Subject: Hybrid-electric hexacopter with winch

Hello,

We build drones for rescue teams, fire services and mountain contractors, and we need a petrol-electric hexacopter with a winch under its belly. Crews will use it to lower radios, medicine and pumps where nobody can land. We expect to sell 150 a year.

It must carry 12 kg for 40 minutes, or fly for two hours without a load. Our series is classed by continuous electric power: this one is 7.2 kW, on the 58 V supply that our test bench uses. Two people lift it from a van, so it should weigh no more than 36 kg without fuel and load. Ready to fly, it must fit a 3.3 m pad; packed by hand, it must fit a space 1.2 m long, wide and high. It stands on slopes up to 15 degrees, and works in rain and in air up to 35 °C.

The winch has to lower a load 20 m in under a minute. Loads come on steel rings of 10 mm bar, and the pilot releases them from afar. A power failure must not drop the load, and a snagged line must not hold the aircraft. If the engine stops, we need two minutes of powered flight to land. The pilot must see ahead and straight down.

The works cost should stay near 22,000 euros. We have a mixed machine shop with printing and electronics assembly, and regular suppliers for castings, forgings, mouldings, composites, sheet metal, extrusions, welding and coating.

Regards,
Head of product

## Design

**What 7.2 kW can hold up**

Power comes first, because it is fixed. I estimate 41.0 kg empty with coolant and cables. With 12 kg of load and 3.6 kg of fuel, take-off is at 56.6 kg, or 555 N.

Six rotors 952 mm across sweep 4.27 m². Ideal hover power is 555^1.5 / √(2 × 1.225 × 4.27) = 4.0 kW. With about 58% from supply to air, that is 6.9 kW, or 119 A at 58 V; the generator gives 124 A. Rotors of 762 mm would need 6.9 × 952/762 = 8.6 kW, so they lose. Much larger ones would outgrow the pad. The rotor axes stand 1,000 mm from the centre and from each other, which leaves 48 mm between discs and makes 2.95 m over the tips.

Each rotor needs about 4.0 N m in hover. A direct-drive outrunner rated at 5 N m, with 8 N m peak, does this without a gearbox. At peak a rotor lifts about 182 N, twice its hover share of 92 N. Two 6001 bearings carry each shaft.

The engine is a bought 128 cm³ water-cooled two-stroke twin. Its 10 N m at 7,500 rpm is 7.9 kW, enough in mild air for a 7.2 kW generator straight on the crank only if losses stay within 8%. A belt would let me choose the generator's speed, but it adds a wearing part and side load on the crank. The generator also starts the engine. The set hangs on four rubber mounts between inclined struts, under the middle of the body.

Two 14-cell packs of 3.5 Ah cover peaks and engine failure. They hold 2 × 3.5 × 51.8 = 363 Wh; four fifths of that at 6.9 kW lasts about 151 s.

**Cooling and fuel**

At 4 m/s and half effectiveness, two 0.029 m² radiator cores shed about 8.9 kW at 65 K. I expect 5 to 7 kW from the engine, and up to 7 × 9/7.9 = 8.0 kW from the larger one that hot air asks for; cores of 0.022 m² would shed only 6.8 kW. Their size lies in their length, because the folded radiators pass the legs by only 15 mm. On the body they would need fans moving 0.23 m³/s, so I hang them under the side arms, in the rotors' downwash. The hoses cross the folds with the arms.

The tank covers the top deck and its avionics. It has an outlet in each corner, so one stays covered when the aircraft leans. Each has a valve that closes without current, so once the engine is stopped a failed hose leaves the fuel in the tank. The hoses drop through sealed ducts past the electrics.

**Arms that pack away**

Plug-in arms would pack smaller, but every set-up would remake power, signal and coolant joints in the rain. Hinged arms keep them connected. Folding upward would put the lift moment on the lock: 92 N × 667 mm = 61 N m in hover. Folding downward, with the pin 13 mm below the arm's axis, makes lift press the sleeve against a solid face. A threaded collar only has to hold the arm up at rest.

This fold sets the standing height. A side arm hangs 739 mm below its pin, and with the arm axes at 788 mm its lamp clears the floor by 36 mm. The blades fold too; those of the side arms must go first, because these arms swing between the legs.

The arm tubes are 40 × 1.5 mm. At peak thrust the tube bends by 182 N × 562 mm = 102 N m where it leaves the sleeve, which on 1,683 mm³ is 61 MPa. The cost aim led me to phenolic laminate instead of carbon for the body plates and the landing gear, and it also insulates around the 58 V board. In the arms it would be too weak, though: it breaks in bending near 100 MPa, 1.6 times the peak before fatigue. These six tubes are therefore glass-fibre epoxy, which takes about 250 MPa, 4.1 times the peak, at a higher price. The arms stay flexible: at about 20 GPa a side arm rises some 8 mm in hover and sways near 11 Hz, which the flight controller must be proved to tolerate in tethered flight. Carbon at 90 GPa would sway near 24 Hz, too close to the rotors' 27 to 54 Hz.

**The load on the line**

A drum 40 mm wide would swing the line by about 15° and need a level wind. I make it 8 mm wide and 110 mm across instead; the line then stays within 3° of the drum's plane. It pays out 25 m.

Twelve kilograms on the full drum ask 118 N × 51.75 mm = 6.1 N m, or about 6.3 with the hook and friction, against 7.5 rated from a worm gearmotor with a power-off brake. At 100 rpm the line runs at 0.54 m/s when the drum is full and 0.2 m/s near the end; 20 m take about 48 s. A current limit of about 9.4 N m keeps the winch's own pull near 490 N on the almost empty drum. Its brake may hold, though, so a climb at full thrust can put about 1,092 − 402 = 690 N on a snagged line, until a hot wire cuts it.

The hook has its own cell, receiver and servo. Its crank rests on a stop 8° past dead centre, so the load holds the jaw shut without current. The throat is 13 mm wide for the 10 mm ring.

**Making 150 a year**

Twelve blades an aircraft, six of each hand, make 900 of each a year. That pays for two moulds in glass-filled nylon, with ribs instead of a thick shank. Pod clamps, also 900, start as a 6063 extrusion. Most fold, motor and leg fittings are 6061, kept round where they can be, so that turning does most of the work. Struts, deck and hook spine are flat and laser-cut. Fuel and coolant tanks are rotationally moulded, with generous corners and openings drilled afterwards. The winch cover and hook cases are printed, since 150 don't repay a mould. The exhaust is bent and welded stainless tube.

The engine, the windings and magnets of motors and generator, rectifier, pumps, radiators, autopilot and gimbal are bought. The gimbal hangs under the nose and tilts from 25° up to straight down.

Each arm carries its two supply leads and signal lead above the hinge pin. A fold draws out about 40 mm of lead, which a bow in the body provides. Free loops of coolant hose spare the engine mounts.

Assembly starts at the bottom plate: fittings from below, then the tested generator set, distribution board, root blocks and top plate. Winch, legs, arms and tank follow; packs and propellers come last. Packs slide out through end hatches; with the tank off, the distribution board lifts out through the top.

**Against the email**

- 12 kg: to be tested in mild air near sea level; peak thrust is 1,090 N against 555 N, but hover takes 119 A of 124 A, on an estimated efficiency. Missed at 35 °C by my sum: thinner air raises the hover to about 123 A, while the engine's 7.9 × 288/308 = 7.4 kW, less 8%, gives 117 A. A larger engine lifts that to the generator's 124 A, which spares only 1 A. Each kilogram added takes 3 A more, so this engine and the fold dampers may add 0.3 kg; beyond that the full load stays missed there. By its power the engine alone would add about 4.0 × (9/7.9 − 1) = 0.6 kg, so I expect that miss to stay unless 0.3 kg of fuel, and as much again as the dampers weigh, is left out; 3.3 kg lasts about 43 minutes there, and 40 need 3.1 kg, so the six dampers may weigh only 0.2 kg together. I must repeat this sum with their weights. To be tested there. At mountain heights I expect a miss: at 1,500 m the hover takes 119 / √0.86 = 128 A, so the full load needs a larger generator and engine, beyond the 7.2 kW class. Up to what height must it fly?
- 40 minutes loaded: to be tested. At an estimated 4.4 kg/h, 3.6 kg of fuel lasts 49 minutes to dry, so the reserve is nine.
- Two hours unloaded: to be tested; it needs at most 8.8 kg of fuel, and I estimate that the tank holds 12.
- 58 V: met. 7.2 kW: to be tested; the generator is rated for it, but the engine's 7.9 kW leaves only about 8% for losses. Losses of 14% would leave 6.8 kW, so mild air may need the larger engine too. At 35 °C it is missed, at 6.8 kW: there the engine needs 7.2 / 0.92 × 308/288 = 8.4 kW, or 9 kW to allow for losses of 14%, and will weigh more.
- 36 kg: missed, at an estimated 41.0 kg. I see no cheap way to save 5.0 kg: may each of the two people lift 20.5 kg, plus half of what the larger engine and the dampers add?
- Pad: met, 2.95 m. Packed: met with all blades folded, about 1.0 m long, 0.94 wide and 1.02 high.
- 15° slope: met; with the mass centre about 750 mm up, it tips near 25°. Landing isn't shown: standing alone can put 139 N × sin 20° × 505 mm = 24 N m on a phenolic leg, 26 MPa of about 100, and one skid touching first doubles it.
- 20 m in a minute: met, 48 s. Ring: met, 10 mm bar in a 13 mm throat.
- Power failure with a load: the crank stop holds the jaw, but the brake isn't shown to hold the drum. It must be specified for at least 6.3 / 40 = 0.16 N m at the worm. Remote release and line cutting: to be tested.
- Two minutes without the engine: to be tested; 151 s calculated.
- 35 °C: missed with the full load, as above. Rain, and cooling at 35 °C: to be tested; the distribution board, behind open side vents, needs a waterproof coat first. The coolant alarm at 100 °C leaves exactly the 65 K above. There the cores' 8.9 kW is 27% more than this engine's 7 kW, but only 11% more than the larger one's 8.0 kW, so its heat margin is thin and may call for longer cores.
- View: met, from 25° up to straight down.
- 22,000 euros: not costed, which must be done before release. Phenolic laminate, bought drives, flat laser-cut parts and few moulds serve it; the glass-fibre arm tubes and the larger engine add to it.

I accept other limits. A full tank leaves only about 3.6 kg of payload. Only 5 A recharge the packs in the heaviest hover. Two more I can't accept. The folds have no damper, so an arm dropped onto its stop needs its hinge inspected. A falling arm can also crush a hand, so each fold needs a damper, still to be sized. The other is the hook in a snag at full thrust. That pull could bend an M3 jaw screw, and a bent screw can drop the next load, so the jaw turns on an M4 screw with a 5 mm shoulder, (4/3)³ = 2.4 times as strong. The servo's shaft still takes half the pull, so the whole hook must be proved at 700 N, and inspected after every such snag.

Open points, not yet in the model below:

- Holding up release: proof of the hook and of the flexible arms, fold dampers, the larger engine, the brake's torque, the distribution board's coat, the legs' landing sum and the costing.
- Awaiting your answer: the weight and the flying height.

design.py (build123d, millimetres) builds the pieces and their assembly, and ends with product, the parts list, where each made piece names the folder of its shop programs. Its other words: bodies: what moves as one, the first standing still; joins: how the copies of a body hold; joints: a tree, each at 0 in the pose drawn; stops: copies that meet at the end of a range; loops: pins that close a linkage; couples: gears, screws, belts and cables; cables: drawn only; order: each copy with the way it comes from, and how far; show: about six seconds of the product at work; carries: the load of its use; yearly: how many are made in a year; spec: the ratings, loads, sizes and flows of such a product; drives: what moves each axis; tools: tool points with their payload; balances: it walks, flies, swims or balances. Part 1 of 5:

FILE: design.py
"""Gasoline-electric hexacopter with a belly winch. The nose points to -y."""
import functools
import math

from build123d import *


def sin(degrees):
    return math.sin(math.radians(degrees))


def cos(degrees):
    return math.cos(math.radians(degrees))


def tan(degrees):
    return math.tan(math.radians(degrees))


def four(a, b):
    return [(a, b), (-a, b), (-a, -b), (a, -b)]


SIDES = (1, -1)
PITCH = {2: 0.4, 3: 0.5, 4: 0.7, 5: 0.8, 6: 1, 8: 1.25}
CLEAR = {2: 2.4, 3: 3.4, 4: 4.5, 5: 5.5, 6: 6.6, 8: 8.5}
BOND, RING_PRESS = 0.1, 0.02  # play of a bonded tube, and grip of an outer bearing ring (N7), on the diameter
PIN_D = 3  # DIN 1481 spring pins through the tubes, drawn as fitted

# Layout. Arms count anticlockwise from the right one; the even ones turn their rotors anticlockwise.
ROTOR_R, ARM_Z = 1000, 788
ARM_ANGLES = (0, 60, 120, 180, 240, 300)
SIDE_ARMS, FRONT_ARMS = (0, 3), (4, 5)
SIDE_SEAM_R, CORNER_SEAM_R = 322, 387
SEAM_R = [SIDE_SEAM_R if k in SIDE_ARMS else CORNER_SEAM_R for k in range(6)]
PROP_ANGLES = (-85, -25, 25, 85, -26, 26)

# Centre body
BODY_GAP, BOTTOM_T, TOP_T, PANEL_T = 60, 2.5, 2, 1.5
FLOOR_Z, ROOF_Z = ARM_Z - BODY_GAP / 2, ARM_Z + BODY_GAP / 2
BELLY_Z, TOP_Z = FLOOR_Z - BOTTOM_T, ROOF_Z + TOP_T
PANEL_L, PANEL_INSET, TAB_W, TAB_X = 284, 8, 30, 80
VENT_W, VENT_H, VENT_PITCH, VENTS = 5, 36, 16, 15
HATCH_W, HATCH_T, HATCH_H, HATCH_FOOT, HATCH_BEND_R = 320, 1.21, 67, 24, 2  # the top edge ends under the tank, which swells out over it
HATCH_SCREW_X, HATCH_SCREW_IN, HATCH_RELIEF = (-130, 0, 130), 15, (14, 18)
HATCH_SLIT_X, HATCH_SLIT_Z, HATCH_SLIT_W, HATCH_SLIT_H, HATCH_CORNER, CLINCH_D = 80, 61, 48, 4, 6, 5.4
SIDE_POSTS = four(200, 95)  # the tank rests over these
POSTS = [*SIDE_POSTS, (0, 106), (0, -106)]
OPENING_W, BOTTOM_WINDOW = 178, (100, 160, 20)  # the bus board lifts out through the top plate; the rectifier covers the window in the bottom one
LEAD_HOLES, STRUT_LEADS = four(45, 118)[:2], four(226, 30)[:3]
TRUNK_GROMMET, LEAD_GROMMET, SMALL_GROMMET = (19, 22, 25), (13, 16, 19), (9, 12, 15)  # bore, hole, flange
TOP_WINDOWS = [(0, s * 268, 170, 70) for s in SIDES]  # x, y, width, length
DRIVER_HOLE_D, SOCKET_WINDOW_D, WASHER_HOLE_D = 10, 46, 17  # ways through one plate to the screws in the other

# Arm fold, along x from the stop face
ROOT_W, ROOT_BACK, ROOT_FRONT = 52, -57, -13
ROOT_POCKET, ROOT_FLOOR, ROOT_HOLLOW = (48, 46, 6), -16, (36, -4)  # width, height, corner; floor; bore of the nose and its floor
ROOT_SCREWS = [(x, s * 17) for x in (-21, -49) for s in SIDES]
ROOT_WINDOW_X, ROOT_WINDOW = -33.5, (15, 42, 4.5)  # through roof and floor, under the plates
MAST_X = -49
LOCK_PITCH, LOCK_L, LOCK_PLAY, LOCK_TAPER = 1.5, 10, 0.2, 0.1  # M48 x 1.5 on the sleeve's head draws the collar onto the root's cone of 1 in 5
FOLD_X, FOLD_Z, FOLD_PIN_D, FOLD_PIN_L, FOLD_BUSH_D = 11, -13, 6, 35, 8  # the shut collar traps the pin
FOLD_SEAT_D = FOLD_PIN_D - 0.02  # an undersize reamer, so that the m6 pin stays tight while the collar is off
FORK_GAP, FORK_W, FORK_R, TONGUE_W = 14, 28, 6.5, 13.6
KNUCKLE_X, KNUCKLE_Z, KNUCKLE_R, TONGUE_X = 19, -3, 3.3, 3.5
TONGUE_BEVEL = ((TONGUE_X, -16), (13, -24))
WAY_D, WAY_Z, WAY_EDGE = 22, 7, 1  # cable way
HEAD_HOLLOW_D, HEAD_FLOOR = 37, 23
SLEEVE_D, SLEEVE_L, HEAD_D, HEAD_L, TUBE_SEAT, SLEEVE_PIN_X, SLEEVE_PIN_L = 44, 116, 48, 29, 32, 85, 50
COLLAR_D, COLLAR_FROM, COLLAR_TO = 55, -11, 29
COLLAR_TRAVEL = SLEEVE_PIN_X - PIN_D / 2 - COLLAR_TO  # the pin's ends stand out of the sleeve and catch the loose collar
FLUTES, FLUTE_D, FLUTE_DEPTH = 14, 8, 1
TUBE_D, TUBE_WALL = 40, 1.5

# Pod, from the rotor axis on the tube's axis
TUBE_END = 46
CLAMP_D, CLAMP_FROM, CLAMP_TO = 44, -43, 54
SADDLE_W, SADDLE_Z, SADDLE_T = 62, 22.5, 3.5
LUG_W, LUG_Z, SLIT = 14, -38, 2.5
LUG_SLOPE = ((CLAMP_FROM, -24), (-28, LUG_Z))
PINCH_X, PINCH_Z, POD_PIN_X = (-22, 22), -30, (-3, 13)
POD_SCREW_X, POD_SCREW_Y, CLAMP_SLOT = (-18, 31), 26, (26, 7)
POD_SCREWS = [(x, s * POD_SCREW_Y) for x in POD_SCREW_X for s in SIDES]
SADDLE_EAR, SADDLE_WAIST, SADDLE_R = 16, 36, 4  # the saddle keeps its width only at the screws
FEED_X, FEED_D, FEED_GROMMET = -28, 16, (11.6, 13.5, 15.6)  # grommet: bore, hole, flange
POD_FLOOR_T, POD_THREAD = 0.91, 13
BOX_FROM, BOX_TO, BOX_CORNER, BOX_TOP = -93, 54, 8, 48
BOX_WALL, BOX_ROOF, BOX_LOBE = 2.4, 3, 4  # the lobes hold the pod screws
BOX_Z = SADDLE_Z + POD_FLOOR_T
PAD_X, PAD_L, PAD_W, PAD_H = -75, 26, 44, 4
FIN_Z, FIN_GAP, FIN_DEPTH = (29, 35, 41), 3, 1
DRIVER_X, DRIVER_L, DRIVER_W, DRIVER_SCREWS = -53, 64, 38, [(PAD_X, s * 13) for s in SIDES]
MOTOR_SCREWS, PHASE_X, PHASE_D = four(14, 14), 37.5, 14
PHASE_GROMMET, PLUG_DEPTH = (11.5, PHASE_D, 16.4), 2
LENS_D, LENS_H, LENS_WALL, LENS_STEM_W, LENS_STEM_H = 46, 18, 2, 26, 7
LAMP_D, BOARD_T, LAMP_PLUG = 39.4, 1.6, (-10, -8)
WHIP_X, WHIP_D, WHIP_L, WHIP_FOOT_Z, WHIP_STUD, WHIP_HOLE_D, BRACKET_T = 34, 14, 198, -51, 6.35, 6.5, 1.52
COAX_WAY_D = 5  # passes the MMCX plug on the antenna's own lead

# Motor and propeller, heights from the tube's axis
MOTOR_D, RING_BORE, RING_FROM, RING_TO = 108, 104, 60, 89
STATOR_D, STATOR_BORE, STACK_FROM, STACK_TO = 96, 40, 63, 83
MOTOR_BEARING = (12, 28, 8)  # 6001
BEARING_Z = (53, 77)
HUB_TOP = BEARING_Z[1] + MOTOR_BEARING[2]
SPACER_D, SPACER_BORE, SHAFT_SHORT = 16, 12.2, 0.6  # the shaft screw clamps washer, inner rings, spacer and lid against the shaft's head
PILOT_D, PILOT_H, FLANGE_TOP, STATOR_STEP_D = 32, 1.5, 58.5, 48
BASE_NOTCHES, BASE_NOTCH_D, BASE_NOTCH_Z = 30, 4, 53
BASE_WINDOWS = (6, 25, 48, 5, 4)  # count, inner and outer radius, spoke, corner
BELL_WINDOWS = (6, 18, 48, 5, 4)
BELL_TOP, SHAFT_HEAD_D, SHAFT_TOP = 94, 16, 108
SHAFT_BORE, SHAFT_FLOOR = 8, 71
HUB_SCREWS, HUB_T, HUB_W, HUB_END_R, PIVOT_X, PIVOT_D = four(9, 9), 5, 36, 14, 36, 10
BLADE_ROOT_T, BLADE_ROOT_D, NYLON_T, CAP_T = 10, 28, 2, 3.04
SPRING_GAP, SHIM_T = 2.1, 0.5  # two disc springs, 2.7 high when free, press with about 580 N
SHIM_Z = BELL_TOP + HUB_T + SPRING_GAP
BLADE_Z = SHIM_Z + SHIM_T + BLADE_ROOT_T / 2
PIVOT_TOP = BLADE_Z + BLADE_ROOT_T / 2 + NYLON_T
BASE_THREAD, SHAFT_THREAD, PIVOT_THREAD = 9, 11, 10.5  # depths
BLADE_RIBS, BLADE_RIB_T, BLADE_RIB_H, BLADE_RIB_L = (-9, -3, 3, 9), 2.6, 9.4, 90  # the shank is a web with ribs that run out from the root
# From the pivot: span, trailing and leading edge across, their heights, thickness, camber, and the land of the edges
BLADE_ROWS = [(7, -11.5, 11.5, 0, 0, 4, 0, 3.8), (30, -15, 14, -1, 1, 4, 0, 3.6), (75, -28, 19, -7, 3, 4.8, 1.5, 2), (130, -56, 28, -21, 5, 5, 3.5, 0.9),
              (215, -48, 26, -11, 4, 4.5, 3, 0.9), (310, -36, 21, -4, 4, 3.5, 2.2, 0.9), (400, -24, 14, 0, 4, 2.5, 1.3, 0.9), (440, -15, -1, 3, 4, 1.6, 0.4, 0.9)]
BLADE_FOLD = (-140.5, 142.3)  # of a left blade: back and forward to the shaft's head

# Radiators, under the side arms
RADIATOR_R, RADIATOR_L, RADIATOR_H, RADIATOR_TOP = 726, 172, 27, -27
# Each core has 0.029 m2 in the downwash: at 4 m/s through it, half effective, the two shed 8.9 kW at 65 K and 10.3 kW at 75 K
RADIATOR_W, CORE_FROM, CORE_TO, CORE_PITCH, CORE_TUBE, CORE_TUBES, CORE_CELLS = 220, -62, 76, 10, 2, 21, 8
STRAP_X, STRAP_T, STRAP_D, STRAP_W, STRAP_SEAT, STRAP_SCREW_Y = (-66, 81), 7, 46, 66, 7, 28
STRAP_FOOT_W, STRAP_KNEE, STRAP_TOE = 116, -7, 3
PORT_X, PORT_Y, PORT_Z, HOSE_D = -77, 25, -77, 14
RADIATOR_FILL, FILL_D, FILL_H = (-74, 85), 20, 11  # the upright filler is the highest point of its circuit
RADIATOR_PLUGS = [(81, -45), (81, 45)]

# Landing gear
SKID_X, SKID_Z, SKID_D, SKID_WALL, SKID_L = 450, 20, 25, 1.5, 700
SHOE_D, SHOE_L, SHOE_END = 40, 135, 7
LEG_Y, LEG_LEAN, LEG_D, LEG_L, GEAR_WALL = 140, 20, 30, 745, 1.5
FITTING_D, TEE_SEAT, TEE_TOP, TEE_BOTTOM, TEE_PIN_Z = 35, 15.5, 50, -16.5, 35
LEG_RUN = (BELLY_Z - SKID_Z) / cos(LEG_LEAN)
SOCKET_X = SKID_X - LEG_RUN * sin(LEG_LEAN)
SOCKET_SEAT = TEE_SEAT + LEG_L - LEG_RUN
SOCKET_D, SOCKET_L, SOCKET_PIN_Z, SOCKET_SCREWS, SOCKET_THREAD = 50, 58, -42, four(13, 13), 9
BRACE_Z, BRACE_D, BRACE_WALL, BRACE_DROP = 497, 16, 1, 11
COLLET_D, COLLET_H, COLLET_LUG_W, COLLET_SEAT, COLLET_REACH = 36, 28, 21, 18, 42
EAR_Y, EAR_W, EAR_SCREW_Y, EAR_SLIT, COLLET_ROUND = 28, 12, 23, 1.6, 22  # the ear lies in line with the skid
COLLET_RUN = (BRACE_Z + BRACE_DROP - SKID_Z) / cos(LEG_LEAN)
BRACE_L = 2 * (SKID_X - COLLET_RUN * sin(LEG_LEAN) - COLLET_SEAT)
YOKE_L, YOKE_W, YOKE_WALL, YOKE_SCREW_Y, YOKE_FOOT, YOKE_THREAD = 20, 36, 3, 13, -BRACE_D / 2, 10  # bonded to its brace, with its feet flat on the deck

# Cradle and generator set
DECK_TOP, DECK_T, DECK_X, DECK_Y, TONGUE_HALF = BRACE_Z - BRACE_D / 2, 2.66, 120, 73, 22
STRUT_Y, STRUT_T, STRUT_W, STRUT_LEAN, STRUT_FOOT_X = 52, 7.94, 15, 27, 110
STRUT_H, STRUT_PAD, STRUT_BOSS_R = BELLY_Z - DECK_TOP, 10, 13
STRUT_TOP_X = STRUT_FOOT_X + STRUT_H * tan(STRUT_LEAN)
STRUT_TOP_SCREWS, STRUT_FOOT_SCREW = (STRUT_TOP_X - 24, STRUT_TOP_X + 17), STRUT_FOOT_X - 17
CRANK_Z, CYLINDER_X, CYLINDER_H, CYLINDER_W, CRANKCASE_D = 602, 139, 78, 76, 90
MOUNT_X = STRUT_FOOT_X + (CRANK_Z - DECK_TOP) * tan(STRUT_LEAN)
MOUNT_D, MOUNT_L, BEARER_T, BEARER_HALF_H, BEARER_BORE = 25, 20, 3.42, 30, 50
BEARER_Y, ENGINE_SCREWS = STRUT_Y + STRUT_T / 2 + MOUNT_L, four(76, 21)
DYNAMO_D, DYNAMO_BORE, DYNAMO_FROM, DYNAMO_TO, DYNAMO_STACK = 140, 134, 88, 130, (92, 119)
DYNAMO_SCREWS, DYNAMO_WINDOWS = four(13, 13), (16, 30, 62, 5, 2.1)
CRANK_D, CRANK_TAPER, TAPER_FROM, TAPER_TO, KEY_W, KEYWAY_TO = 20, 1 / 5, 111, 137, 4, 11.2  # the cone carries the torque, the key times the rotor
FLYWHEEL_FRONT, FLYWHEEL_BACK, BOSS_PILOT_D, BOSS_FLANGE_D, BOSS_SCREW_R, BOSS_SCREW_COUNT = 124, 133, 28, 50, 19, 6
CRANK_WASHER, CRANK_NUT_H, CRANK_THREAD = (13, 24, 2.5), 10.8, 17
COOLANT_X, ELBOW_Z, ELBOW_L, HOSE_GROMMET = 93, 47, 30, (24, 30, 33)
LOOP_Y = 125  # each cylinder's outlet points aft, and its hose turns up and back to the header tank in a free half circle
SENSOR_X, SENSOR_Z, SENSOR_L = 128, 12, 16  # coolant temperature, in the rear face of each head
THROTTLE_Y, THROTTLE_Z, LINK_L, LEVER_R, LEVER_X, LINK_T, THROTTLE_SWING = -42, -72, 86, 14, 28, 1.52, 80
THROTTLE_SCREWS, SERVO_SCREWS = [(0, s * 29) for s in SIDES], (-14, 28)
PORT_AT, PIPE_SPLAY, PIPE_DIP, PIPE_RUN = (62, 42, -44), 13, 8, 160
PIPE_D, PIPE_WALL, PIPE_BEND_R, FLANGE_T, FLANGE_SCREW = 19.05, 1, 45, 3.04, 17
PIPE_WAY = Vector(sin(PIPE_SPLAY) * cos(PIPE_DIP), cos(PIPE_SPLAY) * cos(PIPE_DIP), -sin(PIPE_DIP))
PIPE_CORNER = Vector(PORT_AT) + PIPE_WAY * PIPE_RUN
WRAP_T, WRAP_FROM, WRAP_L = 2.5, 30, 68  # where a pipe passes the generator
CAN_D, CAN_WALL, CAN_L, CAN_Z, CAN_END_T, TAIL_L = 57.15, 0.7, 236, 446, 0.76, 45
BAFFLE_X, BAFFLE_HOLE_D, BAFFLE_RINGS = 72, 5, ((10, 6), (19, 10))  # radius and number of holes
STAY_X, STAY_Z, STAY_W, STAY_T, STAY_TAB, STAY_LEAN, STAY_L = 87, 23, 11, 1.9, (-6, 10), 48, 94  # with the pipe and the crankcase it makes a triangle
PIPE_DROP = CRANK_Z + PIPE_CORNER.Z - CAN_Z - CAN_D / 2 + 6

# Tank and what hangs under the body
PAD_T, PAD_D, BOSS_D, BOSS_THREAD = 6, 36, 18, 14
TANK_Z, TANK_H, TANK_WALL = TOP_Z + PAD_T, 97, 3
TANK_HALF_W, TANK_HALF_L, TANK_NOSE_X, TANK_SIDE_Y = 218, 337, 161, 240
TANK_CORNER, TANK_SHOULDER, TANK_FOOT, TANK_LEAN = 22, 56, 8, 7
VAULT_W, VAULT_L, VAULT_H = 300, 470, 49  # roof over the avionics
TANK_SCREWS, TANK_GAUGE = four(120, 290), (-184, -60)
SLIDER_D, SLIDER_L, TANK_SLIDE, LARGE_WASHER = 8, TOP_T + 0.2, (-2, 6), (5.3, 15, 1.2)  # the tank swells and shrinks by so much along four radial slots
TANK_OUTLETS, VALVE_D, VALVE_L, VALVE_STUD, VALVE_BORE = four(184, 228), 20, 30, 8, 4  # the lowest outlet feeds the surge pot and the others vent it
VALVE_Z = VALVE_STUD + 1
VALVE_TIP = VALVE_Z + VALVE_L + 13
DUCTS, DUCT_D, DUCT_WALL = [*TANK_OUTLETS, TANK_GAUGE], 35, 1  # each hole in the tank's floor drains through one, past the bay; they leave 6.5 round a valve for the swell
FILLER_Y, FILLER_BORE, NECK_D, NECK_PITCH, NECK_H, FILLER_D, FILLER_TOP = -230, 34, 42, 2, 17, 57, 23
FILLER_FLUTES, FILLER_FLUTE_DEPTH, FILLER_FLUTE_Z = 12, 2.5, 10
FILLER_SEAT, CAP_SEAL, VENT_SEAL = 5, (36, 3), (10, 1.5)  # the cap's skirt seats with its O-ring squeezed a fifth
HEADER_X, HEADER_W, HEADER_H, HEADER_R, HEADER_WALL = 113, 72, 54, 8, 2.5
HEADER_L, HEADER_SCREW_Y, HEADER_INLET_Z = 130, 40, -15
HEADER_PORT_Z, HEADER_FILL, BARB_D, BARB_L = -38, (HEADER_W / 2, 24, -17), 10, 15  # the side neck lets the air out while the radiator is filled
FUEL_BARB_D, FUEL_HOSE_D, HOSE_GRIP, INJECTOR_X, INJECTOR_BARB_L = 6, 11, 10, -38, 19  # DIN 73379 injection hose 6 x 11
CLIP_POST, CLIP_W, CLIP_BAND, CLIP_TAB, CLIP_SCREW, CLIP_Y, CLIP_R = 10, 9, 2, 0.8, 12, (152, -22), 140  # DIN 3016 cushioned clips on standoffs
COOLANT_CLIP_X = 261  # a black clip holds each radiator's feed hose to the belly
FUEL_DROP = CLIP_POST + CLIP_BAND + FUEL_HOSE_D / 2
FUEL_LANES, FUEL_BENDS = (146, 200), (188, 120, 66)  # the rear hoses pass outside the header tanks, with nothing hot under them
RECTIFIER, RECTIFIER_SCREWS, RECTIFIER_LEADS = (132, 196, 40), four(56, 90), [(-s * 14, 126) for s in SIDES]
FAN_Y, FAN_W, FAN_T, FAN_SCREWS, PHASE_BLOCK = -30, 80, 15, four(35.75, 35.75), (55, 34, 24, 4)  # block: y, width, length, height
PUMP_X, PUMP_Y, PUMP_SCREW, PUMP_H, PUMP_INLET_Z, PUMP_INLET_X, PUMP_OUTLET_Z = 104, 185, 20, 44, -36, 35, -57
POT_Y, POT_D, POT_H, POT_SCREW, POT_OUTLET = -165, 70, 58, 48, (-22, 15)  # the fuel pump in its surge pot, ahead of the engine and away from the exhaust
POT_SPLAY, POT_INLET_R, COUPLING_L = 20, 38, 24
POT_INLETS = (POT_SPLAY, 180 - POT_SPLAY, 180 + POT_SPLAY, -POT_SPLAY)
SWITCH_AT, SWITCH_HOLE_D, STOP_AT, STOP_BUTTON_D = (-135, 256), 6.2, (140, 256), 16
STOP_GUARD_D, STOP_GUARD_H = 40, 22  # it stands proud of the button
CELL, CELL_Y, BELT_X, BELT_W, BELT_T = (190, 72, 48), 262, 75, 16, 1.2
# A pack slides in from its hatch on a foam mat, between two angle stops, and its straps hold it; it may be 6 longer, any width and 9 higher
NEST_T, NEST_W, NEST_LEG, NEST_WALL, NEST_PLAY, NEST_LEAD, NEST_SCREW_Y, MAT_T = 8, 10, 9, 5, 3, 3, 26, 3
PACK_PLUG, PACK_LANE, FUSE_AT, FUSE_CASE, FUSE_SCREW = (40, 10, 22), 108, (48, 196), (56, 22, 20), 20
CUTOUT_AT, CUTOUT_CASE = (-48, 196), (60, 32, 18)  # the switch of each pack
BUS_VOLTS, BUS_W, BUS_T, BUS_SCREWS, BUS_POST = 58, 170, 2, four(79, 79), 8
BUS_ARMS, BUS_SIGNALS = ([(x, 0), (u, v), (-u, v), (-x, 0), (-u, -v), (u, -v)] for x, u, v in ((74, 52, 72), (60, 44, 58)))
BUS_GENERATOR, BUS_BATTERY = [(-s * 11, 74) for s in SIDES], [[(-s * 30, side * 74) for s in SIDES] for side in SIDES]  # plus, minus
BUS_WINCH, BUS_ENGINE, BUS_CAN, BUS_TRUNK, STUD_H = (-66, -34), (-66, 34), (-66, -22), (0, -56), 13
BUS_12V, BUS_5V = [(-14, 14), (36, 14)], [(-14, -38), (36, -38)]  # radio, camera; the autopilot's two inlets
AVIONICS = {"Autopilot": (0, -145, 84, 54, 22), "Radio": (-96, -162, 62, 90, 24), "Signal hub": (94, -162, 56, 70, 14), "Engine controller": (0, 180, 110, 70, 26),
            "Engine supply": (-118, -2, 44, 70, 18)}  # x, y, width, length, height
CASE_LUG, CASE_LUG_T, PRESS_NUT_D, SOCKET_ROW, SOCKET_PITCH = 8, 2.5, 4.2, 8, 12
MAST_D, MAST_WALL, MAST_L, FERRULE_D, FERRULE_L, FERRULE_SEAT, FERRULE_STUD = 9.525, 1.5, 155, 16, 20, 4, 11
GNSS_D, GNSS_H = 84, 37
GIMBAL_Y, GIMBAL_BALLS, PAN_Z, TILT_Z, CAMERA_W, CAMERA_H = -270, four(46, 28), 692, 603, 84, 90
GIMBAL_EAR_W, GIMBAL_EAR_T = 10, 3
GIMBAL_SCREWS = [(x, y - CELL_Y - GIMBAL_Y) for x, y in four(63, 45.5)]  # from below, clear of the camera, into nuts before and behind the front pack

# Winch and hook
COVER_W, COVER_L, COVER_Z, COVER_WALL, COVER_FACE, COVER_FLANK, COVER_SEAMS = 234, 140, 330, 1.9, 82, 50, (-38, 0, 38)
SEAM_DEPTH, SEAM_DROP, COVER_BOSS_D = 0.5, 34, 9
DECK_Z = DECK_TOP - DECK_T
CHEEK_X, CHEEK_T, CHEEK_W, CHEEK_SCREW_Y, CHEEK_FOOT_Z, CHEEK_BORE, CHEEK_THREAD = 22, 7.94, 70, 30, COVER_Z + 5, 21, 10.5
CHEEK_EAR_R, CHEEK_WINDOWS = 6, ((41, 46, 22), (-59, 50, 52))  # y, width, height
# The drum is five turns wide and deep, so the line stays within 2.5 degrees of its plane and needs no level wind
DRUM_Z, DRUM_D, DRUM_CORE_D, DRUM_W, COIL_D = 427, 110, 32, 8, 102  # 26 m laid square, 30 nested
DRUM_RIM_T, DRUM_ROOT_T, DRUM_HUB_D, DRUM_PIN_Z, ANCHOR_D = 2.5, 6, 24, 15, 2
GUARD_GAP, GUARD_WALL, GUARD_W, GUARD_SCREWS, GUARD_SLOT, GUARD_FOOT = 0.6, 2.4, 14, four(40, 48), (-33, -1), -66  # slack turns can't pass the rims
CUTTER, CUTTER_SCREWS = (48, 9), (7, 19)  # length, height
WINCH_BEARING = (12, 24, 6)  # 6901
CHEEK_SEAT = (WINCH_BEARING[1] - RING_PRESS, WINCH_BEARING[2])
GEARBOX_SCREWS, GEARBOX_T, DRUM_SHAFT, DRUM_KEY = four(22, 22), 38, (-37, 67), (49, 20, 4)  # key: middle, length, width
KEY_FLOOR, DRUM_PIN_D, MAGNET_SEAT, STOP_SEAT = 3.5, 4, (6.1, 3), (15.1, 5)
WINCH_BOARD, WINCH_POST, WINCH_LEAD = (84, 84), 10, (-98, -26)
WINCH_MOTOR, WINCH_BRAKE = (-24, 44, 62), (36, 45)  # offset, diameter, length; diameter and top of the brake on the worm's other end
WINCH_PLUGS = [(34, 0), (4, -36), (-34, -6), (27, -37), (-35, -21)]  # supply, motor, limit switch, brake, cutter
LINE_D, LINE_L, LINE_LIFT, KNOT_D = 1.5, 25000, 12, 6
FAIRLEAD_D, FAIRLEAD_EYE_D, FAIRLEAD_R, FAIRLEAD_H = 16, 4, 4, 12  # M16 x 1
FAIRLEAD_SEAT_D, FAIRLEAD_RUNOUT = 19, COVER_WALL + 2  # the nut tightens on this shoulder, and does not crush the cover
REED_Y, REED = 26, (10, 23, 6)  # the reed points at the line, and closes about 16 before the stop meets the fairlead
STOP_Z, STOP_D, STOP_H, STOP_BORE = 300, 30, 16, 2
HOOK_Z, HOOK_W, HOOK_H, HOOK_NOTCH, HOOK_BULGE, HOOK_CHIN = 219, 86, 72, 9, 40, 8
HOOK_T, HOOK_FRONT, HOOK_REAR, HOOK_WALL, HOOK_SCREWS, EYE_TOP = 3.04, 11, 22, 2, four(37, 30), 64
JAW_AT, JAW_TIP, JAW_THROAT, JAW_BAR, PRONG_W, JAW_PLAY = (8, -36), -66, 13, 6, 4.5, 0.3  # the pivot lies beside the load, whose weight helps to open the jaw
HORN_AT, HORN_R, HORN_W, HOOK_SERVO_SCREWS, BUTTON_X, CHARGE_AT = (3, -15), 12, 5.5, (-14, 22), 21, (24, -16)
HORN_PAST, HORN_TURN = 8, 240  # shut, the load holds the horn on its stop past dead centre; its turn over the top swings the jaw 66 degrees
HORN_SPAN = Vector(HORN_AT) - Vector(JAW_AT)
HORN_SHUT = math.degrees(math.atan2(HORN_SPAN.Y, HORN_SPAN.X) - math.asin(HORN_R / HORN_SPAN.length)) - 90 - HORN_PAST
JAW_PIN = HORN_SPAN + Vector(cos(HORN_SHUT), sin(HORN_SHUT)) * HORN_R
JAW_LEAN, JAW_REACH = math.degrees(math.atan2(JAW_PIN.Y, JAW_PIN.X)), HORN_SPAN.length + HORN_R

# Turned contours: (radius, length along the axis), then a chamfer, or a negative number for a radius
COLLAR_CORE_R = HEAD_D / 2 + LOCK_PLAY
NOSE = [(COLLAR_CORE_R - LOCK_TAPER * ROOT_FRONT, ROOT_FRONT), (COLLAR_CORE_R, 0)]
SLEEVE_OUTSIDE = [(HEAD_D / 2, 0), (HEAD_D / 2, HEAD_L, 0.9), (SLEEVE_D / 2, HEAD_L), (SLEEVE_D / 2, SLEEVE_L, 0.5)]
SLEEVE_BORE = [((TUBE_D + BOND) / 2, SLEEVE_L, 0.5), ((TUBE_D + BOND) / 2, TUBE_SEAT), (HEAD_HOLLOW_D / 2, TUBE_SEAT), (HEAD_HOLLOW_D / 2, HEAD_FLOOR)]
COLLAR_OUTSIDE = [(COLLAR_D / 2, COLLAR_FROM, 0.5), (COLLAR_D / 2, COLLAR_TO, 2.5)]
COLLAR_BORE = [(HEAD_D / 2, COLLAR_TO), (HEAD_D / 2, COLLAR_TO - LOCK_L), (COLLAR_CORE_R, COLLAR_TO - LOCK_L), (COLLAR_CORE_R, 0), (COLLAR_CORE_R - LOCK_TAPER * COLLAR_FROM, COLLAR_FROM, 0.3)]
BASE_OUTSIDE = [(PILOT_D / 2 - 0.05, BOX_TOP - PILOT_H + 0.2, 0.4), (PILOT_D / 2 - 0.05, BOX_TOP), (42, BOX_TOP), (RING_BORE / 2, BASE_NOTCH_Z), (RING_BORE / 2, FLANGE_TOP, 0.4),
                (STATOR_STEP_D / 2, FLANGE_TOP), (STATOR_STEP_D / 2, STACK_FROM, 0.4), (STATOR_BORE / 2 - 0.03, STACK_FROM), (STATOR_BORE / 2 - 0.03, HUB_TOP, 0.6)]
SEAT_R, LOWER_SHOULDER = (MOTOR_BEARING[1] - RING_PRESS) / 2, BEARING_Z[0] + MOTOR_BEARING[2]
BASE_BORE = [(SEAT_R, HUB_TOP, 0.4), (SEAT_R, BEARING_Z[1]), (12.5, BEARING_Z[1]), (12.5, LOWER_SHOULDER), (SEAT_R, LOWER_SHOULDER), (SEAT_R, BOX_TOP - PILOT_H + 0.2, 0.4)]
BELL_OUTSIDE = [(8, HUB_TOP, 0.3), (8, RING_TO - 2), (RING_BORE / 2 - 0.03, RING_TO - 2, 0.4), (RING_BORE / 2 - 0.03, RING_TO), (MOTOR_D / 2, RING_TO), (MOTOR_D / 2, RING_TO + 1.5), (MOTOR_D / 2 - 5, BELL_TOP)]
BELL_LEAD, FILLER_LEAD, CHEEK_LEAD, SHOE_EDGE = 0.3, 0.5, 0.4, 3
SPACER_L = BEARING_Z[1] - LOWER_SHOULDER
SHAFT_OUTSIDE = [(6, BEARING_Z[0] + SHAFT_SHORT, 0.5), (6, HUB_TOP + 0.5), (6.02, HUB_TOP + 1), (6.02, BELL_TOP), (SHAFT_HEAD_D / 2 - 0.03, BELL_TOP), (SHAFT_HEAD_D / 2 - 0.03, SHAFT_TOP, 1)]
SOCKET_OUTSIDE = [(FITTING_D / 2, -SOCKET_L, 0.8), (FITTING_D / 2, -26), (SOCKET_D / 2, -11), (SOCKET_D / 2, 10)]
SOCKET_BORE = [(10, 10), (10, SOCKET_SEAT), ((LEG_D + BOND) / 2, SOCKET_SEAT), ((LEG_D + BOND) / 2, -SOCKET_L, 0.5)]
TEE_OUTSIDE = [(FITTING_D / 2, TEE_BOTTOM, -10), (FITTING_D / 2, TEE_TOP, 1.5)]
TEE_BORE = [((LEG_D + BOND) / 2, TEE_TOP, 0.5), ((LEG_D + BOND) / 2, TEE_SEAT)]
FLYWHEEL_OUTSIDE = [(DYNAMO_BORE / 2 - 0.03, FLYWHEEL_FRONT, 0.5), (DYNAMO_BORE / 2 - 0.03, DYNAMO_TO), (DYNAMO_D / 2, DYNAMO_TO), (DYNAMO_D / 2, FLYWHEEL_BACK, 0.5)]
FLYWHEEL_BORE = [(BOSS_PILOT_D / 2, FLYWHEEL_BACK, 0.6), (BOSS_PILOT_D / 2, FLYWHEEL_FRONT)]
BOSS_OUTSIDE = [(BOSS_PILOT_D / 2 - 0.01, TAPER_FROM, 0.5), (BOSS_PILOT_D / 2 - 0.01, FLYWHEEL_BACK), (BOSS_FLANGE_D / 2, FLYWHEEL_BACK, 0.3), (BOSS_FLANGE_D / 2, TAPER_TO)]
BOSS_BORE = [((CRANK_D - CRANK_TAPER * (TAPER_TO - TAPER_FROM)) / 2, TAPER_TO), (CRANK_D / 2, TAPER_FROM)]
NECK_BORE, NECK_THREAD, VENT_D, VENT_STUD = 28, 8.5, CLEAR[8], 9
NECK_INSIDE = [(NECK_BORE / 2, NECK_H, 0.5), (NECK_BORE / 2, -TANK_WALL)]
NECK_OUTSIDE = [(FILLER_BORE / 2 - 0.2, -TANK_WALL, 0.4), (FILLER_BORE / 2 - 0.2, 0), (26, 0), (26, FILLER_SEAT), (NECK_D / 2 - 1.5, FILLER_SEAT), (NECK_D / 2 - 1.5, NECK_THREAD), (NECK_D / 2, NECK_THREAD), (NECK_D / 2, NECK_H, 0.6)]
FILLER_OUTSIDE = [(FILLER_D / 2, FILLER_SEAT, 0.5), (FILLER_D / 2, FILLER_TOP, -4)]
FILLER_ROOF = NECK_H + 0.8 * CAP_SEAL[1]
FILLER_GROOVE = (FILLER_ROOF - 4, FILLER_ROOF, NECK_D / 2 + 0.3)  # thread relief; it keeps the O-ring in the cap
FERRULE_OUTSIDE = [(4, -FERRULE_STUD, 0.4), (4, -2), (3.1, -2), (3.1, 0), (FERRULE_D / 2, 0), (FERRULE_D / 2, 3), (MAST_D / 2 + 1.5, 9), (MAST_D / 2 + 1.5, FERRULE_L, 0.4)]
FERRULE_BORE = [((MAST_D + BOND) / 2, FERRULE_L, 0.3), ((MAST_D + BOND) / 2, FERRULE_SEAT), (1.75, FERRULE_SEAT), (1.75, -FERRULE_STUD)]
DRUM_HALF = [(DRUM_D / 2, DRUM_W / 2 + DRUM_RIM_T), (DRUM_CORE_D / 2, DRUM_W / 2 + DRUM_ROOT_T), (DRUM_HUB_D / 2, DRUM_W / 2 + DRUM_ROOT_T), (DRUM_HUB_D / 2, CHEEK_X - 2, 0.5),
             (7.5, CHEEK_X - 2), (7.5, CHEEK_X, 0.3)]
FAIRLEAD_OUTSIDE = [(12, -2, 0.5), (12, 0), (FAIRLEAD_SEAT_D / 2, 0), (FAIRLEAD_SEAT_D / 2, COVER_WALL), (FAIRLEAD_D / 2 - 0.8, COVER_WALL), (FAIRLEAD_D / 2 - 0.8, FAIRLEAD_RUNOUT),
                    (FAIRLEAD_D / 2, FAIRLEAD_RUNOUT), (FAIRLEAD_D / 2, FAIRLEAD_H, 0.4)]
FAIRLEAD_BORE = [(FAIRLEAD_EYE_D / 2, FAIRLEAD_H, -FAIRLEAD_R), (FAIRLEAD_EYE_D / 2, -2, -FAIRLEAD_R)]
STOP_OUTSIDE = [(STOP_D / 2, 0), (STOP_D / 2, 2), (3, STOP_H)]


# ---------------------------------------------------------------- sketches and features that recur
X, Y, Z = Vector(1, 0, 0), Vector(0, 1, 0), Vector(0, 0, 1)
UP = (Align.CENTER, Align.CENTER, Align.MIN)


def eased(points):
    """The corners of a closed outline, each chamfer as two corners, with the radius that each is to get."""
    corners = []
    for before, point, after in zip([points[-1], *points], points, [*points[1:], points[0]]):
        here, ease = Vector(point[:2]), point[2] if len(point) > 2 else 0
        if ease > 0:
            corners += [(here + (Vector(other[:2]) - here).normalized() * ease, 0) for other in (before, after)]
        else:
            corners.append((here, -ease))
    return corners


def outline(points, plane=Plane.XY):
    """A face through (u, v), (u, v, chamfer) or (u, v, -radius)."""
    corners = eased(points)
    face = Face(Wire.make_polygon([corner for corner, _ in corners]))
    for corner, radius in corners:
        if radius:
            face = face.fillet_2d(radius, [face.vertices().sort_by_distance(corner)[0]])
    return plane * (face if face.normal_at().Z > 0 else -face)


def turn(points, axis=Axis.Z, mode=Mode.ADD):
    """Revolves a contour of (radius, length) about one of the main axes."""
    radial = Y if axis == Axis.X else X
    revolve(outline(points, Plane((0, 0, 0), x_dir=radial, z_dir=radial.cross(axis.direction))), axis, mode=mode)


def closed(contour):
    """A contour that starts and ends on the axis."""
    return [(0, contour[0][1]), *contour, (0, contour[-1][1])]


def rod(d, start, way, length, mode=Mode.ADD):
    add(Solid.make_cylinder(d / 2, length, Plane(start, z_dir=way)), mode=mode)


def block(xs, ys, zs, mode=Mode.ADD):
    (x0, x1), (y0, y1), (z0, z1) = sorted(xs), sorted(ys), sorted(zs)
    add(Solid.make_box(x1 - x0, y1 - y0, z1 - z0, Plane((x0, y0, z0))), mode=mode)


def drill(d, mouths, way, depth):
    add([Solid.make_cylinder(d / 2, depth, Plane(mouth, z_dir=way)) for mouth in mouths], mode=Mode.SUBTRACT)


def tap(d, mouths, way, depth):
    """Blind coarse threads, the core drilled three pitches deeper."""
    core, floor = (d - PITCH[d]) / 2, depth + 3 * PITCH[d]
    cutter = Solid.revolve(outline(closed([(d / 2, 0), (d / 2, depth), (core, depth), (core, floor)])[:-1] + [(0, floor + core * tan(20))], Plane.XZ), 360, Axis.Z)
    add([Plane(mouth, z_dir=way) * cutter for mouth in mouths], mode=Mode.SUBTRACT)


def at_z(spots, z):
    return [(x, y, z) for x, y in spots]


def at_y(spots, y):
    return [(x, y, z) for x, z in spots]


def windows(count, inner, outer, spoke, corner):
    """The openings between the spokes of a wheel; one lies on +x."""
    with BuildSketch() as wheel:
        Circle(outer)
        Circle(inner, mode=Mode.SUBTRACT)
        with PolarLocations(outer / 2 + 1, count, 180 / count):
            Rectangle(outer, spoke, mode=Mode.SUBTRACT)
        fillet(wheel.vertices().filter_by(lambda v: abs(v.Y) > 1e-6), corner)
    return wheel.sketch


def tube(d, wall, length, holes=()):
    """A tube along z, with cross holes (diameter, mouth, direction, depth)."""
    with BuildPart() as part:
        with BuildSketch():
            Circle(d / 2)
            Circle(d / 2 - wall, mode=Mode.SUBTRACT)
        extrude(amount=length)
        for size, mouth, way, depth in holes:
            drill(size, [mouth], way, depth)
    return part.part


def across(d, z):
    """The hole of a spring pin through a tube of diameter d."""
    return PIN_D, (0, d / 2, z), -Y, d


def between(rows, x):
    """The row at x, on smooth curves through the rows that never overshoot them."""
    rates = [[(v - u) / (b[0] - a[0]) for u, v in zip(a, b)] for a, b in zip(rows, rows[1:])]
    slopes = [rates[0], *([2 * p * q / (p + q) if p * q > 0 else 0 for p, q in zip(a, b)] for a, b in zip(rates, rates[1:])), rates[-1]]
    k = max(i for i, row in enumerate(rows[:-1]) if row[0] <= x)
    step = rows[k + 1][0] - rows[k][0]
    t = (x - rows[k][0]) / step
    return [(1 + 2 * t) * (1 - t) ** 2 * a + t * (1 - t) ** 2 * step * p + t * t * (3 - 2 * t) * b + t * t * (t - 1) * step * q
            for a, b, p, q in zip(rows[k], rows[k + 1], slopes[k], slopes[k + 1])]


def polar(radius, angle, aside=0):
    return radius * cos(angle) - aside * sin(angle), radius * sin(angle) + aside * cos(angle)


# ---------------------------------------------------------------- centre body
PLATE_CORNERS = [polar(r + ROOT_FRONT, a, s * ROOT_W / 2) for r, a in zip(SEAM_R, ARM_ANGLES) for s in (-1, 1)]
NOSE_Y = PLATE_CORNERS[3][1]
ROOT_HOLES = [polar(r + x, a, y) for r, a in zip(SEAM_R, ARM_ANGLES) for x, y in ROOT_SCREWS]
MASTS = [(s * (SIDE_SEAM_R + MAST_X), 0) for s in SIDES]
SOCKET_HOLES = [(x + u, y + v) for x, y in four(SOCKET_X, LEG_Y) for u, v in SOCKET_SCREWS]
STRUT_HOLES = [spot for x in STRUT_TOP_SCREWS for spot in four(x, STRUT_Y)]
HATCH_HOLES = [(x, s * (NOSE_Y - HATCH_SCREW_IN)) for s in (-1, 1) for x in HATCH_SCREW_X]
HEADER_HOLES = four(HEADER_X, HEADER_SCREW_Y)
PUMP_HOLES = [(side * PUMP_X + s * PUMP_SCREW, PUMP_Y) for side in SIDES for s in SIDES] + [(s * POT_SCREW, POT_Y) for s in SIDES]
GIMBAL_HOLES = [(x, GIMBAL_Y + y) for x, y in GIMBAL_SCREWS]
GIMBAL_LEAD = (0, GIMBAL_Y + 56)
BELT_SLOTS = [(x, y + s * (CELL[1] + BELT_T) / 2) for x, y in four(BELT_X, CELL_Y) for s in SIDES]
NEST_SCREWS = [(CELL[0] / 2 + NEST_PLAY + NEST_W / 2, s * NEST_SCREW_Y) for s in SIDES]
NEST_HOLES = [(x, middle + y) for x, middle in four(NEST_SCREWS[0][0], CELL_Y) for _, y in NEST_SCREWS]
FUSE_HOLES = [(x + s * FUSE_SCREW, side * y) for x, y in (FUSE_AT, CUTOUT_AT) for side in SIDES for s in SIDES]
# The three clips of each rear fuel hose: x, y, and the angle from the hose to the screw
CLIP_SEATS = [*((x, y, 180) for x, y in zip(FUEL_LANES, CLIP_Y)), (CLIP_R * cos(POT_SPLAY), POT_Y + CLIP_R * sin(POT_SPLAY), POT_SPLAY - 90)]
CLIPS = [Pos(s * x, y) * Rot(0, 0, 90 - s * (90 - angle)) for s in SIDES for x, y, angle in CLIP_SEATS]
COOLANT_CLIPS = [Pos(s * COOLANT_CLIP_X, 0) * Rot(0, 0, -90) for s in SIDES]
CLIP_HOLES, COOLANT_CLIP_HOLES = ([tuple((place * Pos(CLIP_SCREW, 0)).position)[:2] for place in places] for places in (CLIPS, COOLANT_CLIPS))


def lugs(name):
    """The two screws of a unit on the deck, from its middle."""
    _, _, width, length, _ = AVIONICS[name]
    return [(s * (width - CASE_LUG - 8) / 2, s * (length + CASE_LUG) / 2) for s in SIDES]


CASE_HOLES = [(AVIONICS[name][0] + x, AVIONICS[name][1] + y) for name in AVIONICS for x, y in lugs(name)]
TANK_SLOTS = [Pos(x, y) * Rot(0, 0, math.degrees(math.atan2(y, x))) * Pos(sum(TANK_SLIDE) / 2, 0) for x, y in TANK_SCREWS]


def panel_place(k):
    """The middle of the side panel that follows arm k."""
    a, b = Vector(PLATE_CORNERS[2 * k + 1]), Vector(PLATE_CORNERS[(2 * k + 2) % 12])
    along = (b - a).normalized()
    return Plane((a + b) / 2 + Z.cross(along) * PANEL_INSET, x_dir=along, z_dir=Z).location


PANELS = [panel_place(k) for k in (0, 2, 3, 5)]
TAB_SLOTS = [place * Pos(s * TAB_X, 0) for place in PANELS for s in SIDES]


def make_bottom_plate():
    with BuildPart() as part:
        with BuildSketch():
            add(outline([(x, y, -4) for x, y in PLATE_CORNERS]))
            with Locations(TAB_SLOTS):
                SlotCenterToCenter(TAB_W + 0.3, PANEL_T + 0.2, mode=Mode.SUBTRACT)
            RectangleRounded(*BOTTOM_WINDOW, mode=Mode.SUBTRACT)
            with Locations(BELT_SLOTS):
                SlotOverall(BELT_W + 0.6, 4, mode=Mode.SUBTRACT)
            with Locations(RECTIFIER_LEADS + STRUT_LEADS):
                Circle(LEAD_GROMMET[1] / 2, mode=Mode.SUBTRACT)
            with Locations(LEAD_HOLES):
                Circle(TRUNK_GROMMET[1] / 2, mode=Mode.SUBTRACT)
            for d, spots in ((DUCT_D + BOND, DUCTS), (WASHER_HOLE_D, TANK_SCREWS), (SMALL_GROMMET[1], [GIMBAL_LEAD]), (STOP_BUTTON_D + 0.2, [STOP_AT])):
                with Locations(spots):
                    Circle(d / 2, mode=Mode.SUBTRACT)
        extrude(amount=BOTTOM_T)
        drill(CLEAR[4], at_z(ROOT_HOLES + POSTS + SOCKET_HOLES + STRUT_HOLES + HATCH_HOLES + RECTIFIER_SCREWS + PUMP_HOLES, 0), Z, BOTTOM_T)
        drill(CLEAR[5], at_z(HEADER_HOLES, 0), Z, BOTTOM_T)
        drill(CLEAR[3], at_z(BUS_SCREWS + NEST_HOLES + FUSE_HOLES + CLIP_HOLES, 0), Z, BOTTOM_T)
        drill(SWITCH_HOLE_D, at_z([SWITCH_AT], 0), Z, BOTTOM_T)
        drill(PRESS_NUT_D, at_z(GIMBAL_HOLES + COOLANT_CLIP_HOLES, 0), Z, BOTTOM_T)
    return part.part


def make_top_plate():
    with BuildPart() as part:
        with BuildSketch():
            add(outline([(x, y, -4) for x, y in PLATE_CORNERS]))
            with Locations((0, NOSE_Y), (0, -NOSE_Y)):
                RectangleRounded(HATCH_W + 2, 5, 2.4, mode=Mode.SUBTRACT)  # the hatches stand in front of this edge
            with Locations(TAB_SLOTS):
                SlotCenterToCenter(TAB_W + 0.3, PANEL_T + 0.2, mode=Mode.SUBTRACT)
            RectangleRounded(OPENING_W, OPENING_W, 9, mode=Mode.SUBTRACT)
            for x, y, width, length in TOP_WINDOWS:
                with Locations((x, y)):
                    RectangleRounded(width, length, 20, mode=Mode.SUBTRACT)
            with Locations(TANK_SLOTS):
                SlotCenterToCenter(TANK_SLIDE[1] - TANK_SLIDE[0], SLIDER_D + 0.3, mode=Mode.SUBTRACT)
            with Locations([(x, y - math.copysign(4, y)) for x, y in RECTIFIER_SCREWS]):
                SlotCenterToCenter(8, DRIVER_HOLE_D, rotation=90, mode=Mode.SUBTRACT)
            for d, spots in ((TRUNK_GROMMET[1], LEAD_HOLES), (DUCT_D + BOND, DUCTS),
                             (SOCKET_WINDOW_D, four(SOCKET_X, LEG_Y)), (DRIVER_HOLE_D, STRUT_HOLES + PUMP_HOLES + HEADER_HOLES)):
                with Locations(spots):
                    Circle(d / 2, mode=Mode.SUBTRACT)
        extrude(amount=TOP_T)
        drill(CLEAR[4], at_z(ROOT_HOLES + POSTS, 0), Z, TOP_T)
        drill(PRESS_NUT_D, at_z(CASE_HOLES, 0), Z, TOP_T)
        drill(CLEAR[8], at_z(MASTS, 0), Z, TOP_T)
    return part.part


def make_side_panel():
    with BuildPart() as part:
        with BuildSketch():
            RectangleRounded(PANEL_L, BODY_GAP - 0.1, 1)
            with Locations((TAB_X, 0), (-TAB_X, 0)):
                Rectangle(TAB_W, BODY_GAP + 2 * TOP_T - 0.4)
            with Locations([spot for s in SIDES for spot in four(TAB_X + s * (TAB_W / 2 + 1.8), BODY_GAP / 2 - 0.8)]):
                Circle(2, mode=Mode.SUBTRACT)  # reliefs beside the tabs
            with GridLocations(VENT_PITCH, 0, VENTS, 1):
                SlotOverall(VENT_H, VENT_W, rotation=90, mode=Mode.SUBTRACT)
        extrude(amount=PANEL_T)
    return part.part

def make_hatch():
    """Its face stands on y = 0 and looks to -y; its foot lies on z = 0."""
    with BuildPart() as part:
        section = [(0, 0, -HATCH_BEND_R - HATCH_T), (HATCH_FOOT, 0), (HATCH_FOOT, HATCH_T), (HATCH_T, HATCH_T, -HATCH_BEND_R), (HATCH_T, HATCH_H), (0, HATCH_H)]
        extrude(outline(section, Plane.YZ), HATCH_W / 2, both=True)
        fillet(part.edges().filter_by(Axis.Y).group_by(Axis.Z)[-1], HATCH_CORNER)
        with BuildSketch(Plane.XZ):
            with Locations([(s * HATCH_SLIT_X, HATCH_SLIT_Z) for s in SIDES]):
                SlotOverall(HATCH_SLIT_W, HATCH_SLIT_H)
        extrude(amount=-HATCH_T, mode=Mode.SUBTRACT)
        for s in SIDES:  # the foot clears the root blocks
            extrude(outline([(s * HATCH_W / 2, HATCH_FOOT - HATCH_RELIEF[1]), (s * HATCH_W / 2, HATCH_FOOT), (s * (HATCH_W / 2 - HATCH_RELIEF[0]), HATCH_FOOT)]), HATCH_T, mode=Mode.SUBTRACT)
        drill(CLINCH_D, [(x, HATCH_SCREW_IN, 0) for x in HATCH_SCREW_X], Z, HATCH_T)  # for M4 clinch nuts
    return part.part


def make_battery_stop():
    """About the middle of its pack, with the hatch toward +y; turned over, it serves the other end."""
    end, side = CELL[0] / 2 + NEST_PLAY, CELL[1] / 2
    with BuildPart() as part:
        extrude(outline([(end + NEST_W, side, -2), (end, side, NEST_LEAD), (end, -side, -1), (end - NEST_LEG, -side, -1), (end - NEST_LEG, -side - NEST_WALL, -1),
                         (end + NEST_W, -side - NEST_WALL, -5)]), NEST_T)
        drill(3, at_z(NEST_SCREWS, 0), Z, NEST_T)
    return part.part


def make_battery_mat():
    with BuildPart() as part:
        with BuildSketch():
            RectangleRounded(*CELL[:2], 4)
        extrude(amount=MAT_T)
    return part.part


def make_pad():
    with BuildPart() as part:
        Cylinder(PAD_D / 2, PAD_T, align=UP)
        drill(BOSS_D + 0.5, [(0, 0, 0)], Z, PAD_T)
    return part.part


DUCT = (DUCT_D, DUCT_WALL, TOP_Z - BELLY_Z, [])


def make_fuel_duct():
    return tube(*DUCT)


# ---------------------------------------------------------------- arm fold
def make_root_block():
    with BuildPart() as part:
        with BuildSketch(Plane.YZ.offset(ROOT_BACK)):
            RectangleRounded(ROOT_W, BODY_GAP, 2)
        extrude(amount=ROOT_FRONT - ROOT_BACK)
        turn(closed(NOSE), Axis.X)
        with BuildSketch(Plane.XZ):
            with Locations((FOLD_X / 2, FOLD_Z)):
                Rectangle(FOLD_X, 2 * FORK_R)
            with Locations((FOLD_X, FOLD_Z)):
                Circle(FORK_R)
        extrude(amount=FORK_W / 2, both=True)
        block((0, 20), (-FORK_GAP / 2, FORK_GAP / 2), (-25, 0), Mode.SUBTRACT)
        with BuildSketch(Plane.YZ.offset(ROOT_BACK)):
            RectangleRounded(*ROOT_POCKET)
        extrude(amount=ROOT_FLOOR - ROOT_BACK, mode=Mode.SUBTRACT)
        with BuildSketch():
            with Locations((ROOT_WINDOW_X, 0)):
                RectangleRounded(*ROOT_WINDOW)
        extrude(amount=BODY_GAP / 2, both=True, mode=Mode.SUBTRACT)
        drill(ROOT_HOLLOW[0], [(ROOT_HOLLOW[1], 0, 0)], -X, 20)
        drill(WAY_D, [(0, 0, WAY_Z)], -X, 20)
        drill(FOLD_SEAT_D, [(FOLD_X, FORK_W / 2, FOLD_Z)], -Y, FORK_W)
        drill(4, at_z(ROOT_SCREWS, BODY_GAP / 2), -Z, BODY_GAP)
        drill(8, [(MAST_X, 0, BODY_GAP / 2)], -Z, BODY_GAP / 2)
    return part.part


def make_hinge_sleeve():
    with BuildPart() as part:
        turn([(0, 0), *SLEEVE_OUTSIDE, *SLEEVE_BORE, (0, HEAD_FLOOR)], Axis.X)
        for s in SIDES:  # room for the fork on each side of the tongue
            extrude(outline([(s * TONGUE_W / 2, KNUCKLE_Z, -KNUCKLE_R), (s * 30, KNUCKLE_Z), (s * 30, -30), (s * TONGUE_W / 2, -30)], Plane.YZ), KNUCKLE_X, mode=Mode.SUBTRACT)
        block((0, TONGUE_X), (-30, 30), (-30, KNUCKLE_Z), Mode.SUBTRACT)
        extrude(outline([*TONGUE_BEVEL, (TONGUE_X, -HEAD_D / 2)], Plane.XZ), TONGUE_W, both=True, mode=Mode.SUBTRACT)
        drill(WAY_D, [(0, 0, WAY_Z)], X, TUBE_SEAT)
        add(Solid.make_cone(WAY_D / 2 + WAY_EDGE, WAY_D / 2, WAY_EDGE, Plane((0, 0, WAY_Z), z_dir=X)), mode=Mode.SUBTRACT)  # the leads bend over this edge
        drill(FOLD_BUSH_D, [(FOLD_X, TONGUE_W / 2, FOLD_Z)], -Y, TONGUE_W)
        drill(PIN_D, [(SLEEVE_PIN_X, SLEEVE_D / 2, 0)], -Y, SLEEVE_D)
    return part.part


def make_lock_collar():
    with BuildPart() as part:
        turn(COLLAR_OUTSIDE + COLLAR_BORE, Axis.X)
        with BuildSketch(Plane.YZ.offset(COLLAR_TO)):
            with PolarLocations((COLLAR_D + FLUTE_D) / 2 - FLUTE_DEPTH, FLUTES):
                Circle(FLUTE_D / 2)
        extrude(amount=-COLLAR_TO, mode=Mode.SUBTRACT)
    return part.part


def arm_tube(seam_r):
    """Length and holes; z runs outward, and the top of the arm is -x."""
    axis = ROTOR_R - seam_r - TUBE_SEAT
    holes = [across(TUBE_D, SLEEVE_PIN_X - TUBE_SEAT), *(across(TUBE_D, axis + x) for x in POD_PIN_X), (FEED_D, (-TUBE_D / 2, 0, axis + FEED_X), X, 10)]
    if seam_r == SIDE_SEAM_R:
        holes.append((COAX_WAY_D, (TUBE_D / 2, 0, axis + WHIP_X), -X, 5))
    return TUBE_D, TUBE_WALL, axis + TUBE_END, holes


def make_side_tube():
    return tube(*arm_tube(SIDE_SEAM_R))


def make_corner_tube():
    return tube(*arm_tube(CORNER_SEAM_R))


# ---------------------------------------------------------------- pod
def pod_clamp_section():
    with BuildSketch() as section:
        Circle(CLAMP_D / 2)
        with Locations((0, SADDLE_Z + 5)):
            Rectangle(CLAMP_D, 10, mode=Mode.SUBTRACT)
        with Locations((0, SADDLE_Z - SADDLE_T / 2)):
            RectangleRounded(SADDLE_W, SADDLE_T, 0.8)
        with Locations((0, LUG_Z / 2)):
            RectangleRounded(LUG_W, -LUG_Z, 2)
        fillet(section.vertices().filter_by(lambda v: abs(Vector(v).length - CLAMP_D / 2) < 1e-3 and 1 < abs(v.X) < 20), 1.5)
        Circle(TUBE_D / 2, mode=Mode.SUBTRACT)
    return section.sketch


def saddle_reliefs(s):
    """The walls of the three cuts in one edge of the saddle, from the inner end outward."""
    edge, waist = s * (SADDLE_W / 2 + SADDLE_R), s * SADDLE_WAIST / 2
    ends = [CLAMP_FROM - 2 * SADDLE_R, *(x + k * SADDLE_EAR / 2 for x in POD_SCREW_X for k in (-1, 1)), CLAMP_TO + 2 * SADDLE_R]
    return [[(start, edge), (start, waist, -SADDLE_R), (end, waist, -SADDLE_R), (end, edge)] for start, end in zip(ends[::2], ends[1::2])]


def make_pod_clamp():
    with BuildPart() as part:
        extrude(Plane.YZ.offset(CLAMP_FROM) * pod_clamp_section(), CLAMP_TO - CLAMP_FROM, dir=X)
        block((CLAMP_FROM, CLAMP_TO), (-SLIT / 2, SLIT / 2), (LUG_Z, 0), Mode.SUBTRACT)
        extrude(outline([*LUG_SLOPE, (CLAMP_FROM, LUG_Z)], Plane.XZ), LUG_W, both=True, mode=Mode.SUBTRACT)
        for s in SIDES:
            for corners in saddle_reliefs(s):
                extrude(outline(corners, Plane.XY.offset(SADDLE_Z)), SADDLE_T, dir=-Z, mode=Mode.SUBTRACT)
        drill(CLEAR[4], at_z(POD_SCREWS, SADDLE_Z), -Z, SADDLE_T)
        drill(FEED_D, [(FEED_X, 0, SADDLE_Z)], -Z, 10)
        drill(COAX_WAY_D, [(WHIP_X, 0, LUG_Z)], Z, -LUG_Z)
        with BuildSketch(Plane.XZ):
            with Locations([(x, 0) for x in POD_SCREW_X]):
                SlotOverall(*CLAMP_SLOT, rotation=90)
        extrude(amount=CLAMP_D / 2, both=True, mode=Mode.SUBTRACT)
        drill(PIN_D, [(x, CLAMP_D / 2, 0) for x in POD_PIN_X], -Y, CLAMP_D)
        drill(CLEAR[4], [(x, 0, PINCH_Z) for x in PINCH_X], -Y, LUG_W)
        drill(4, [(x, 0, PINCH_Z) for x in PINCH_X], Y, LUG_W)
    return part.part


BOX_PLAN = [(x, s * SADDLE_W / 2, BOX_CORNER) for x, s in ((BOX_TO, 1), (BOX_FROM, 1), (BOX_FROM, -1), (BOX_TO, -1))]


def make_pod_floor():
    with BuildPart() as part:
        extrude(outline(BOX_PLAN), POD_FLOOR_T)
        drill(CLEAR[4], at_z(POD_SCREWS, 0), Z, POD_FLOOR_T)
        drill(FEED_GROMMET[1], [(FEED_X, 0, 0)], Z, POD_FLOOR_T)
    return part.part
